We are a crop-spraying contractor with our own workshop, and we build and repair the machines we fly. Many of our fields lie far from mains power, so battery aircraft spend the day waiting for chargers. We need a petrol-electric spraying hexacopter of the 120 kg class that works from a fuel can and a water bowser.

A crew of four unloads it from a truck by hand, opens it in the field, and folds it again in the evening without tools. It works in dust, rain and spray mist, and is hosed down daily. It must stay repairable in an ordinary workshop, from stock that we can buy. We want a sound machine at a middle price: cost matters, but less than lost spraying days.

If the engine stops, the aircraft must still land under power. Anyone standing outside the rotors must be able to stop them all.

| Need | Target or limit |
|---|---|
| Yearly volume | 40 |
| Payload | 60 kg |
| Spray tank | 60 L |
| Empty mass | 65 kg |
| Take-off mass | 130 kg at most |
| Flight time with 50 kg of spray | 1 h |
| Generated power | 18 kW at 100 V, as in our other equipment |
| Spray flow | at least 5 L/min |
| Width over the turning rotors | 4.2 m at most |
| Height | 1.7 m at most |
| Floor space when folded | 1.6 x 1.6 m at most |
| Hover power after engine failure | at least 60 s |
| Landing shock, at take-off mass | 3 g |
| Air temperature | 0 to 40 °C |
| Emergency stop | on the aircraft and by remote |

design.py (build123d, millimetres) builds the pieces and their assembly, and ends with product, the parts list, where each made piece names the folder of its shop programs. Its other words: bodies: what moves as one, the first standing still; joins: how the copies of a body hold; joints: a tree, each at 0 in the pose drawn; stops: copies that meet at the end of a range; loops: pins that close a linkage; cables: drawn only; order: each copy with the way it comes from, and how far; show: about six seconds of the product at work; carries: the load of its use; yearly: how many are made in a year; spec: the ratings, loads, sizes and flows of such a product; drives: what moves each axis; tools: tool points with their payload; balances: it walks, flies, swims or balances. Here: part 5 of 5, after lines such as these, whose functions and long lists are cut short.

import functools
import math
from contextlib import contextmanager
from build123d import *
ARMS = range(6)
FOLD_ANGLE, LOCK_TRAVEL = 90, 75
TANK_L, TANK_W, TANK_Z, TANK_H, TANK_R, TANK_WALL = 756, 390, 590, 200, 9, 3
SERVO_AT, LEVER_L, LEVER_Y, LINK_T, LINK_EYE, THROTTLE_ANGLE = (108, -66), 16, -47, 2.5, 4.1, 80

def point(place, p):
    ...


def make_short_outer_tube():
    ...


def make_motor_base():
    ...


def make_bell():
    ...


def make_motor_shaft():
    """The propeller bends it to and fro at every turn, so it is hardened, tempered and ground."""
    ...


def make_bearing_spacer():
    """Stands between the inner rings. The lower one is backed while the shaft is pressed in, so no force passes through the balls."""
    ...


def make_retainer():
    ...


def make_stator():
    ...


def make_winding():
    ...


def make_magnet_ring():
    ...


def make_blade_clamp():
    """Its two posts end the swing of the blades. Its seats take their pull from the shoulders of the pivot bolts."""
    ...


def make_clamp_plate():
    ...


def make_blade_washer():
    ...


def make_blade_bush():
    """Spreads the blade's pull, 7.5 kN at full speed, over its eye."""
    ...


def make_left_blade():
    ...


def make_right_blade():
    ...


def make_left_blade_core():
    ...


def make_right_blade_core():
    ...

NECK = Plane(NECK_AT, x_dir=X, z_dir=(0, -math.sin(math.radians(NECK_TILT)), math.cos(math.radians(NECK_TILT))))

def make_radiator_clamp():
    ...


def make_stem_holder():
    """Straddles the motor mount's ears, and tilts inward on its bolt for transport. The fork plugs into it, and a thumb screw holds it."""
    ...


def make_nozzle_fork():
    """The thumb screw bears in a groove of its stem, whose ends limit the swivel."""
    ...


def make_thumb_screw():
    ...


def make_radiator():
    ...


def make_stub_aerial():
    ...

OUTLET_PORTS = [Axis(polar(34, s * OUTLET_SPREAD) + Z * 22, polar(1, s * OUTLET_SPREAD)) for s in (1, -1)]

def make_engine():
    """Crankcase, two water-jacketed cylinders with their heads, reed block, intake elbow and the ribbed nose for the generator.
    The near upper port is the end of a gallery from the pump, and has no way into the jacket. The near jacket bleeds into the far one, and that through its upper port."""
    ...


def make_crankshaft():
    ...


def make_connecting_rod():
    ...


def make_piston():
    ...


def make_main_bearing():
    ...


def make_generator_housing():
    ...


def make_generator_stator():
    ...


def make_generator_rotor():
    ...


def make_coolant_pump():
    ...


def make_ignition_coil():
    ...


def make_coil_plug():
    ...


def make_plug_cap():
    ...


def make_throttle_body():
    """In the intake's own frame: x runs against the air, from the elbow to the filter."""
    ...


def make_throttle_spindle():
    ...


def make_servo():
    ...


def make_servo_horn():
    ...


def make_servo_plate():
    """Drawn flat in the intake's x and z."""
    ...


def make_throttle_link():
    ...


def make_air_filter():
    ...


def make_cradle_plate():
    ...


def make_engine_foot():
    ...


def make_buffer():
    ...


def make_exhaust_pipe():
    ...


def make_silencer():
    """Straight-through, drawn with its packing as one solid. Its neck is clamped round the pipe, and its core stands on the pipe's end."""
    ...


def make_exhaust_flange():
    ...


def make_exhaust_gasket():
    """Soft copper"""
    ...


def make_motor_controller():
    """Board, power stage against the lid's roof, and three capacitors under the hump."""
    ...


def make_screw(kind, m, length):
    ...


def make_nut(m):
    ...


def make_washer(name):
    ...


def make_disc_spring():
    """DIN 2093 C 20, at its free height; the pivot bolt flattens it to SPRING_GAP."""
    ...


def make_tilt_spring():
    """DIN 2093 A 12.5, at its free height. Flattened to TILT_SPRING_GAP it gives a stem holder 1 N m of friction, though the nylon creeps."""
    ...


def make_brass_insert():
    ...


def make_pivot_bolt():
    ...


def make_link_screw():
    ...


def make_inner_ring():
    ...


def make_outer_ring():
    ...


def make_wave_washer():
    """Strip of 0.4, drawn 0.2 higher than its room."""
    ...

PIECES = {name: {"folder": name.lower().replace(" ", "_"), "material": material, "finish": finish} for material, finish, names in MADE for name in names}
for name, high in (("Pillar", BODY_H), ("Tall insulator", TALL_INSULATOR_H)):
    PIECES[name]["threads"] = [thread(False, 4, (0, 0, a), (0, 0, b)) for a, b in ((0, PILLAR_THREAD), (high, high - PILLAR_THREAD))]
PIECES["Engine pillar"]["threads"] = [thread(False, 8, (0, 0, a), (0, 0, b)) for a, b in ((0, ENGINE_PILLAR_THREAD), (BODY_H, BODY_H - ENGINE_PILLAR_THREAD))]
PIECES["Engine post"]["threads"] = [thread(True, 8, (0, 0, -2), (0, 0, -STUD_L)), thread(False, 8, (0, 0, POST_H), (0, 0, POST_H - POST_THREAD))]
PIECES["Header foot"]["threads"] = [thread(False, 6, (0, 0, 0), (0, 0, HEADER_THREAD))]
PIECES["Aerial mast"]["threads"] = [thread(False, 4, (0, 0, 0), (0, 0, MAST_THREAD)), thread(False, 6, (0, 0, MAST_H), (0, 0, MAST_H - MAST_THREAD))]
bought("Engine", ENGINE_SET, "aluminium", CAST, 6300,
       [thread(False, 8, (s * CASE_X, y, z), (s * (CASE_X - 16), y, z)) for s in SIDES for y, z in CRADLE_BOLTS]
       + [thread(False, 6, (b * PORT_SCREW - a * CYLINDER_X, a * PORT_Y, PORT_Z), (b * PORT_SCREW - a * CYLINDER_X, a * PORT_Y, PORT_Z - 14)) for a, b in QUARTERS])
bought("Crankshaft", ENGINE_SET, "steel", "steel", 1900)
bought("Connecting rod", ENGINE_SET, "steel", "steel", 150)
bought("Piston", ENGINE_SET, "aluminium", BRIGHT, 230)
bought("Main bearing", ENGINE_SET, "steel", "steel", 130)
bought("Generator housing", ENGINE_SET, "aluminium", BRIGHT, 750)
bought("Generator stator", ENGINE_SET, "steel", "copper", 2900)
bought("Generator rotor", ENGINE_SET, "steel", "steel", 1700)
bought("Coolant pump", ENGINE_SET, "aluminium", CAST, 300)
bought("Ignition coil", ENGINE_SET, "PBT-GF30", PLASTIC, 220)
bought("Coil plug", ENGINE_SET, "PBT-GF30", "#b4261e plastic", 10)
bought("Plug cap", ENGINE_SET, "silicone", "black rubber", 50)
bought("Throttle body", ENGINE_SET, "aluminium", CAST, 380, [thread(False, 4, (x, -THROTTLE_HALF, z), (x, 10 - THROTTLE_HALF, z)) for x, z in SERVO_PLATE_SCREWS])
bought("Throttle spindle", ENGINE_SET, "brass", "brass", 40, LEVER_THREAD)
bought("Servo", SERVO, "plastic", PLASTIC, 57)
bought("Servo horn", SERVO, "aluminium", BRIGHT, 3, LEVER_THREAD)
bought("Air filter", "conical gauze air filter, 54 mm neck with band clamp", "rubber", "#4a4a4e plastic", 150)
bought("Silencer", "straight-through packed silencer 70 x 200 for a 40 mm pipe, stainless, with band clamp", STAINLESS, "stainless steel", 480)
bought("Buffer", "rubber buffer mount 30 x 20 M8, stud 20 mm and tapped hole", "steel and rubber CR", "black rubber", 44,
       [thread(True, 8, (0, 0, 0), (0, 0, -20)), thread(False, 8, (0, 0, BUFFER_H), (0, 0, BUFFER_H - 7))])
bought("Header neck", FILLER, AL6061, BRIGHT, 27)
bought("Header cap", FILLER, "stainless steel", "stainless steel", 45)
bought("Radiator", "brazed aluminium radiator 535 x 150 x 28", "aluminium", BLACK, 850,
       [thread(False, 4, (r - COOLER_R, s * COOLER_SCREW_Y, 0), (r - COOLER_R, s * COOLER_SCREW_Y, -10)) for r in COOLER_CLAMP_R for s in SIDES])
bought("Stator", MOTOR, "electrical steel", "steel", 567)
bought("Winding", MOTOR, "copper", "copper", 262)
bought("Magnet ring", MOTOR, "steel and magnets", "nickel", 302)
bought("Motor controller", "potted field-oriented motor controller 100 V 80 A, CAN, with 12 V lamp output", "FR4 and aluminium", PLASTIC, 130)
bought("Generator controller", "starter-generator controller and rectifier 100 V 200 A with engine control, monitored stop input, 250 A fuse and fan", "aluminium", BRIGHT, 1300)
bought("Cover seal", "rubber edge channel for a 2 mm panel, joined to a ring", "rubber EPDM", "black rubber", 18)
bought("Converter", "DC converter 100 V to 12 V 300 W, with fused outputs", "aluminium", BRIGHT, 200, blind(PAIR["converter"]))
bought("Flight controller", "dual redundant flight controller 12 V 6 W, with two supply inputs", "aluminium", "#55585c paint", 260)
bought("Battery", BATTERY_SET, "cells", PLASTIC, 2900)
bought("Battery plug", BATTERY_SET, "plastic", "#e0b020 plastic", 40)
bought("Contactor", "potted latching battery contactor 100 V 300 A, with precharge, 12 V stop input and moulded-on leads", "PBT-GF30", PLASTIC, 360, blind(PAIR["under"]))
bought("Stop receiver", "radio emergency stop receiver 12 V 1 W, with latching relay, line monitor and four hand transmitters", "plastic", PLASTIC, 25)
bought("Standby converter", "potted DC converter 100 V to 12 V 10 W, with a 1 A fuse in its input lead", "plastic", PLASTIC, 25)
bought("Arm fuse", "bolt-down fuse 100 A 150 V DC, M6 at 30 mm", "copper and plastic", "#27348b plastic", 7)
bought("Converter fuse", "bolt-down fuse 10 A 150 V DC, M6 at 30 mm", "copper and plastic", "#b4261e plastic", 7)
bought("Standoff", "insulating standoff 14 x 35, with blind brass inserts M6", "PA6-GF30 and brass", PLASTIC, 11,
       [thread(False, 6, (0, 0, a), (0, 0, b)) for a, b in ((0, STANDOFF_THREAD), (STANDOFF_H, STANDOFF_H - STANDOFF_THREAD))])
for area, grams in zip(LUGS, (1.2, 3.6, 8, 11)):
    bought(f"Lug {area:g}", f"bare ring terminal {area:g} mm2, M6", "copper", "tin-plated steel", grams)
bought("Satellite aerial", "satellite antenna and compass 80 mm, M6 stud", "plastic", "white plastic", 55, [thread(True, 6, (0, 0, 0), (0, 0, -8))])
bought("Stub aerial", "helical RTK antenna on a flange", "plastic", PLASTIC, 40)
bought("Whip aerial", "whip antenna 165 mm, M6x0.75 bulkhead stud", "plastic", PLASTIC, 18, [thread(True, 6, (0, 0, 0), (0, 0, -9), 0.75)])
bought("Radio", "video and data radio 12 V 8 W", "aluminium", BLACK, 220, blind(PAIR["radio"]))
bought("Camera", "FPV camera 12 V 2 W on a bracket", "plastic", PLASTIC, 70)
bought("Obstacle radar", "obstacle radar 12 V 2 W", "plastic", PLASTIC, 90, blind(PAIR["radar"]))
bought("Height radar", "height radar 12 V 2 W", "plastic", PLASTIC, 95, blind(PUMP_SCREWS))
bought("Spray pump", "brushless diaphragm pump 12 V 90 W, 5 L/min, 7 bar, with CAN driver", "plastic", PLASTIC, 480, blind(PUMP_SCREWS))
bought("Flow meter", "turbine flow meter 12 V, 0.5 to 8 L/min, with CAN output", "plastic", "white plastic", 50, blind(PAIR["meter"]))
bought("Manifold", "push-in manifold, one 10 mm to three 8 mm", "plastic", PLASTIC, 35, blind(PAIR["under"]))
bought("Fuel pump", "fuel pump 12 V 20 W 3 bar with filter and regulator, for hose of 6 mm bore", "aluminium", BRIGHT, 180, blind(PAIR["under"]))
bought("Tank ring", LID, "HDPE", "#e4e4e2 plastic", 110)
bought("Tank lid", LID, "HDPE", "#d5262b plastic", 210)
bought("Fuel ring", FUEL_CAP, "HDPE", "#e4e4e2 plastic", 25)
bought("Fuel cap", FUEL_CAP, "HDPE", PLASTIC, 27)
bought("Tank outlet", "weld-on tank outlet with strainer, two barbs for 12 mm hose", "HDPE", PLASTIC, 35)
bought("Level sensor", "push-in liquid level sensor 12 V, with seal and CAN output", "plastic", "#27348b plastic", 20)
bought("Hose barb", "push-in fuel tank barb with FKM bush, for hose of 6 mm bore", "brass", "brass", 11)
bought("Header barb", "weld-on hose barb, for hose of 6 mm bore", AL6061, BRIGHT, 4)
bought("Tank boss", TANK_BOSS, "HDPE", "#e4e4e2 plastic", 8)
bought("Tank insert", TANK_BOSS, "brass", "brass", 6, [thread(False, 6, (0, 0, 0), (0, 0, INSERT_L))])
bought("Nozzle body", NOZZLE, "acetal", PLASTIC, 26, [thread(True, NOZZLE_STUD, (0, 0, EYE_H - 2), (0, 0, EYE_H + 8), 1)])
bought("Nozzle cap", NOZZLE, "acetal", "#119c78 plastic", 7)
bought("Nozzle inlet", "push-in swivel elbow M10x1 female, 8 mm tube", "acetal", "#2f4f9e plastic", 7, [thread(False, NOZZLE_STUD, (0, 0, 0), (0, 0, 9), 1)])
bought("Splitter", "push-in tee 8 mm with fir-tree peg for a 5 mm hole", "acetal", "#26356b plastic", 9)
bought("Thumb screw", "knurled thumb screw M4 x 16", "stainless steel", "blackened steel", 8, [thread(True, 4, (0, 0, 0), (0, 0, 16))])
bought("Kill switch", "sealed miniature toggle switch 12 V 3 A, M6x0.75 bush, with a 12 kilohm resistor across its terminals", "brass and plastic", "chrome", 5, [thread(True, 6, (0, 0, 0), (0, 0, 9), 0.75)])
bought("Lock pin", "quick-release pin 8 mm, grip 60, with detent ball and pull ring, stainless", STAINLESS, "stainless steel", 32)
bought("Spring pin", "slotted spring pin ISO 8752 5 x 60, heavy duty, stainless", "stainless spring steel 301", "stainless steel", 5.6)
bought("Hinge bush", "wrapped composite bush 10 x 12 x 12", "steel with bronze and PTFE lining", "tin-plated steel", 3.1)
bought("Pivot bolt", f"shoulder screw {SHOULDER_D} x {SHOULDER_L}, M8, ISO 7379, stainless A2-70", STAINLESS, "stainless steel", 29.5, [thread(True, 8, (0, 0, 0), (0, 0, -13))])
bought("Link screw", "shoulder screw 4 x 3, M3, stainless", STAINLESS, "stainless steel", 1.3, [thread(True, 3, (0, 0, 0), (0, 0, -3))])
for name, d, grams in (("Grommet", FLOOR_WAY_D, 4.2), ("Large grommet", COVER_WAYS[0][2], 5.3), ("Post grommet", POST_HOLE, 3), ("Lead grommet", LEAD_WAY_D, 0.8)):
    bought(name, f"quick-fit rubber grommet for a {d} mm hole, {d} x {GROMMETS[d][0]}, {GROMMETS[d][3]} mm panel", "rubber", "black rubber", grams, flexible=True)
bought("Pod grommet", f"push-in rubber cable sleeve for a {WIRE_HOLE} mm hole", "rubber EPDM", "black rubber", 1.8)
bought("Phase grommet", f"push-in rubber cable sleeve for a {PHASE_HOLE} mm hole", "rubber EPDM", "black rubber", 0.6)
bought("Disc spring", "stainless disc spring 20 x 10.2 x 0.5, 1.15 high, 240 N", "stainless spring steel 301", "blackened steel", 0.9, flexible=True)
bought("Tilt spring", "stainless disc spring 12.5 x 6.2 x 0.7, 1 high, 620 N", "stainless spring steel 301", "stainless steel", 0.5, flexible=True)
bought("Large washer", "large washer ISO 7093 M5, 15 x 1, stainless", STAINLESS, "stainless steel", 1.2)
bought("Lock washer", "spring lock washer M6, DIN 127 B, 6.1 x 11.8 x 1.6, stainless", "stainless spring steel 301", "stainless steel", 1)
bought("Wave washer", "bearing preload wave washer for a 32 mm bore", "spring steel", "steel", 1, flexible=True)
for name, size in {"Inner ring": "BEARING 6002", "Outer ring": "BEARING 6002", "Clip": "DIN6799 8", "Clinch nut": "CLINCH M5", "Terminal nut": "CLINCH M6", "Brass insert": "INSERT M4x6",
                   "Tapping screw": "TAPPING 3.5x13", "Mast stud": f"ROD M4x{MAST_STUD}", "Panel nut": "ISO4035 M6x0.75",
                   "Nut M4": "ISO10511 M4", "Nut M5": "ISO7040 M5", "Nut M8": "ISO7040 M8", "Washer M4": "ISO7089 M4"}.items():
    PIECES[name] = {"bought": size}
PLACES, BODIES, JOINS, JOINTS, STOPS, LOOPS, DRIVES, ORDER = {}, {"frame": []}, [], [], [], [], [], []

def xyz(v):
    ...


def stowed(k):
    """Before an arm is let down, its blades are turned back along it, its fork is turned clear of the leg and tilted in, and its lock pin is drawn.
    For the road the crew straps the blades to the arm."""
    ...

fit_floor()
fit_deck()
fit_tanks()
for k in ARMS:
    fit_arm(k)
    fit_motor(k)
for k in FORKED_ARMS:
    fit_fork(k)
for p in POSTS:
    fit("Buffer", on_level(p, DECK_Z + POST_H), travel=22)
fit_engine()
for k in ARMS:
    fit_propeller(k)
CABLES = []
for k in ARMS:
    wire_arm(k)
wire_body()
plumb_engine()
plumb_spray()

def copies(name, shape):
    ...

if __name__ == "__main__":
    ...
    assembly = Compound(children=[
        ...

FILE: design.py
        *copies("Motor controller", make_motor_controller()),  # Motor controller
        *copies("Motor base", make_motor_base()),  # Motor base
        *copies("Wave washer", make_wave_washer()),  # Wave washer
        *copies("Outer ring", make_outer_ring()),  # Outer ring
        *copies("Inner ring", make_inner_ring()),  # Inner ring
        *copies("Bearing spacer", make_bearing_spacer()),  # Bearing spacer
        *copies("Stator", make_stator()),  # Stator
        *copies("Winding", make_winding()),  # Winding
        *copies("Bell", make_bell()),  # Bell
        *copies("Magnet ring", make_magnet_ring()),  # Magnet ring
        *copies("Motor shaft", make_motor_shaft()),  # Motor shaft
        *copies("Retainer", make_retainer()),  # Retainer
        *copies("Short outer tube", make_short_outer_tube()),  # Short outer tube
        *copies("Radiator clamp", make_radiator_clamp()),  # Radiator clamp
        *copies("Radiator", make_radiator()),  # Radiator
        *copies("Stub aerial", make_stub_aerial()),  # Stub aerial
        *copies("Stem holder", make_stem_holder()),  # Stem holder
        *copies("Tilt spring", make_tilt_spring()),  # Tilt spring
        *copies("Brass insert", make_brass_insert()),  # Brass insert
        *copies("Nozzle fork", make_nozzle_fork()),  # Nozzle fork
        *copies("Thumb screw", make_thumb_screw()),  # Thumb screw
        *copies("Buffer", make_buffer()),  # Buffer
        *copies("Engine", make_engine()),  # Engine
        *copies("Generator housing", make_generator_housing()),  # Generator housing
        *copies("Generator stator", make_generator_stator()),  # Generator stator
        *copies("Coolant pump", make_coolant_pump()),  # Coolant pump
        *copies("Ignition coil", make_ignition_coil()),  # Ignition coil
        *copies("Coil plug", make_coil_plug()),  # Coil plug
        *copies("Throttle body", make_throttle_body()),  # Throttle body
        *copies("Throttle spindle", make_throttle_spindle()),  # Throttle spindle
        *copies("Crankshaft", make_crankshaft()),  # Crankshaft
        *copies("Generator rotor", make_generator_rotor()),  # Generator rotor
        *copies("Main bearing", make_main_bearing()),  # Main bearing
        *copies("Plug cap", make_plug_cap()),  # Plug cap
        *copies("Connecting rod", make_connecting_rod()),  # Connecting rod
        *copies("Piston", make_piston()),  # Piston
        *copies("Cradle plate", make_cradle_plate()),  # Cradle plate
        *copies("Engine foot", make_engine_foot()),  # Engine foot
        *copies("Exhaust gasket", make_exhaust_gasket()),  # Exhaust gasket
        *copies("Exhaust flange", make_exhaust_flange()),  # Exhaust flange
        *copies("Exhaust pipe", make_exhaust_pipe()),  # Exhaust pipe
        *copies("Silencer", make_silencer()),  # Silencer
        *copies("Air filter", make_air_filter()),  # Air filter
        *copies("Servo plate", make_servo_plate()),  # Servo plate
        *copies("Servo", make_servo()),  # Servo
        *copies("Servo horn", make_servo_horn()),  # Servo horn
        *copies("Throttle link", make_throttle_link()),  # Throttle link
        *copies("Link screw", make_link_screw()),  # Link screw
        *copies("Blade clamp", make_blade_clamp()),  # Blade clamp
        *copies("Blade washer", make_blade_washer()),  # Blade washer
        *copies("Left blade core", make_left_blade_core()),  # Left blade core
        *copies("Left blade", make_left_blade()),  # Left blade
        *copies("Blade bush", make_blade_bush()),  # Blade bush
        *copies("Clamp plate", make_clamp_plate()),  # Clamp plate
        *copies("Disc spring", make_disc_spring()),  # Disc spring
        *copies("Pivot bolt", make_pivot_bolt()),  # Pivot bolt
        *copies("Nut M8", make_nut(8)),  # Nut M8
        *copies("Right blade core", make_right_blade_core()),  # Right blade core
        *copies("Right blade", make_right_blade()),  # Right blade
        *copies("Nut M5", make_nut(5)),  # Nut M5
        *copies("Washer M4", make_washer("Washer M4")),  # Washer M4
        *copies("Large washer", make_washer("Large washer")),  # Large washer
        *copies("Lock washer", make_washer("Lock washer")),  # Lock washer
        *copies("Nut M4", make_nut(4)),  # Nut M4
        *copies("Button screw M3x6", make_screw("Button screw", 3, 6)),  # Button screw M3x6
        *copies("Button screw M4x10", make_screw("Button screw", 4, 10)),  # Button screw M4x10
        *copies("Button screw M4x12", make_screw("Button screw", 4, 12)),  # Button screw M4x12
        *copies("Button screw M4x14", make_screw("Button screw", 4, 14)),  # Button screw M4x14
        *copies("Button screw M5x10", make_screw("Button screw", 5, 10)),  # Button screw M5x10
        *copies("Button screw M5x12", make_screw("Button screw", 5, 12)),  # Button screw M5x12
        *copies("Button screw M5x16", make_screw("Button screw", 5, 16)),  # Button screw M5x16
        *copies("Button screw M5x20", make_screw("Button screw", 5, 20)),  # Button screw M5x20
        *copies("Button screw M5x8", make_screw("Button screw", 5, 8)),  # Button screw M5x8
        *copies("Button screw M6x12", make_screw("Button screw", 6, 12)),  # Button screw M6x12
        *copies("Button screw M6x40", make_screw("Button screw", 6, 40)),  # Button screw M6x40
        *copies("Button screw M8x16", make_screw("Button screw", 8, 16)),  # Button screw M8x16
        *copies("Cap screw M3x10", make_screw("Cap screw", 3, 10)),  # Cap screw M3x10
        *copies("Cap screw M4x10", make_screw("Cap screw", 4, 10)),  # Cap screw M4x10
        *copies("Cap screw M4x14", make_screw("Cap screw", 4, 14)),  # Cap screw M4x14
        *copies("Cap screw M4x16", make_screw("Cap screw", 4, 16)),  # Cap screw M4x16
        *copies("Cap screw M4x25", make_screw("Cap screw", 4, 25)),  # Cap screw M4x25
        *copies("Cap screw M5x14", make_screw("Cap screw", 5, 14)),  # Cap screw M5x14
        *copies("Cap screw M5x16", make_screw("Cap screw", 5, 16)),  # Cap screw M5x16
        *copies("Cap screw M5x35", make_screw("Cap screw", 5, 35)),  # Cap screw M5x35
        *copies("Cap screw M5x50", make_screw("Cap screw", 5, 50)),  # Cap screw M5x50
        *copies("Cap screw M6x16", make_screw("Cap screw", 6, 16)),  # Cap screw M6x16
        *copies("Cap screw M6x90", make_screw("Cap screw", 6, 90)),  # Cap screw M6x90
        *copies("Cap screw M8x16", make_screw("Cap screw", 8, 16)),  # Cap screw M8x16
        *copies("Hexagon bolt M8x20", make_screw("Hexagon bolt", 8, 20)),  # Hexagon bolt M8x20
    ])

ROTORS, RUN = [f"rotor {k + 1}" for k in ARMS], 2160
STOWED = {name: value for k in ARMS for name, value in stowed(k).items()}
product = {
    "name": "Petrol-electric spraying hexacopter",
    "yearly": 40,
    "pieces": PIECES,
    "bodies": BODIES,
    "joins": JOINS,
    "joints": JOINTS,
    "stops": STOPS,
    "loops": LOOPS,
    "drives": DRIVES,
    # Take-off is limited to 130 kg, which the rotors hover on 17.6 kW; petrol is traded against payload
    "tools": [{"on": "Spray tank-1", "at": [0, 0, TANK_Z + TANK_H / 2], "payload_kg": 60}],
    "balances": True,
    "cables": CABLES,
    "order": ORDER,
    "show": [{"move": {"crank": 720, "throttle servo": 20}, "seconds": 0.6},
             {"move": {"crank": 1800, "throttle servo": THROTTLE_ANGLE, **dict.fromkeys(ROTORS, 720)}, "seconds": 1.2},
             {"move": {"crank": 3960, **dict.fromkeys(ROTORS, RUN)}, "seconds": 2, "steady": True},
             {"move": {"crank": 4320, "throttle servo": 0, **{rotor: RUN + STOWED[rotor] for rotor in ROTORS}}, "seconds": 0.7},
             {"move": {name: value for name, value in STOWED.items() if name not in ROTORS}, "seconds": 0.8},
             {"move": {f"fold {k + 1}": FOLD_ANGLE for k in ARMS}, "seconds": 1.2}],
    "carries": [{"on": ["Spray tank-1"], "newtons": 600}],
    "spec": {"grams": 65000, "volts": 100, "watts": 18000,
             "flows": [{"of": "water", "bar": 0.1, "in": xyz(NECK.offset(-10).origin), "out": xyz(point(PLACES["Tank outlet"][0], OUTLET_PORTS[0].position - OUTLET_PORTS[0].direction * 4)), "bore": 8}],
             "loads": [{"on": f"Blade clamp-{k + 1}", "newtons": 390, "way": [0, 0, 1]} for k in (0, 1)]},
}
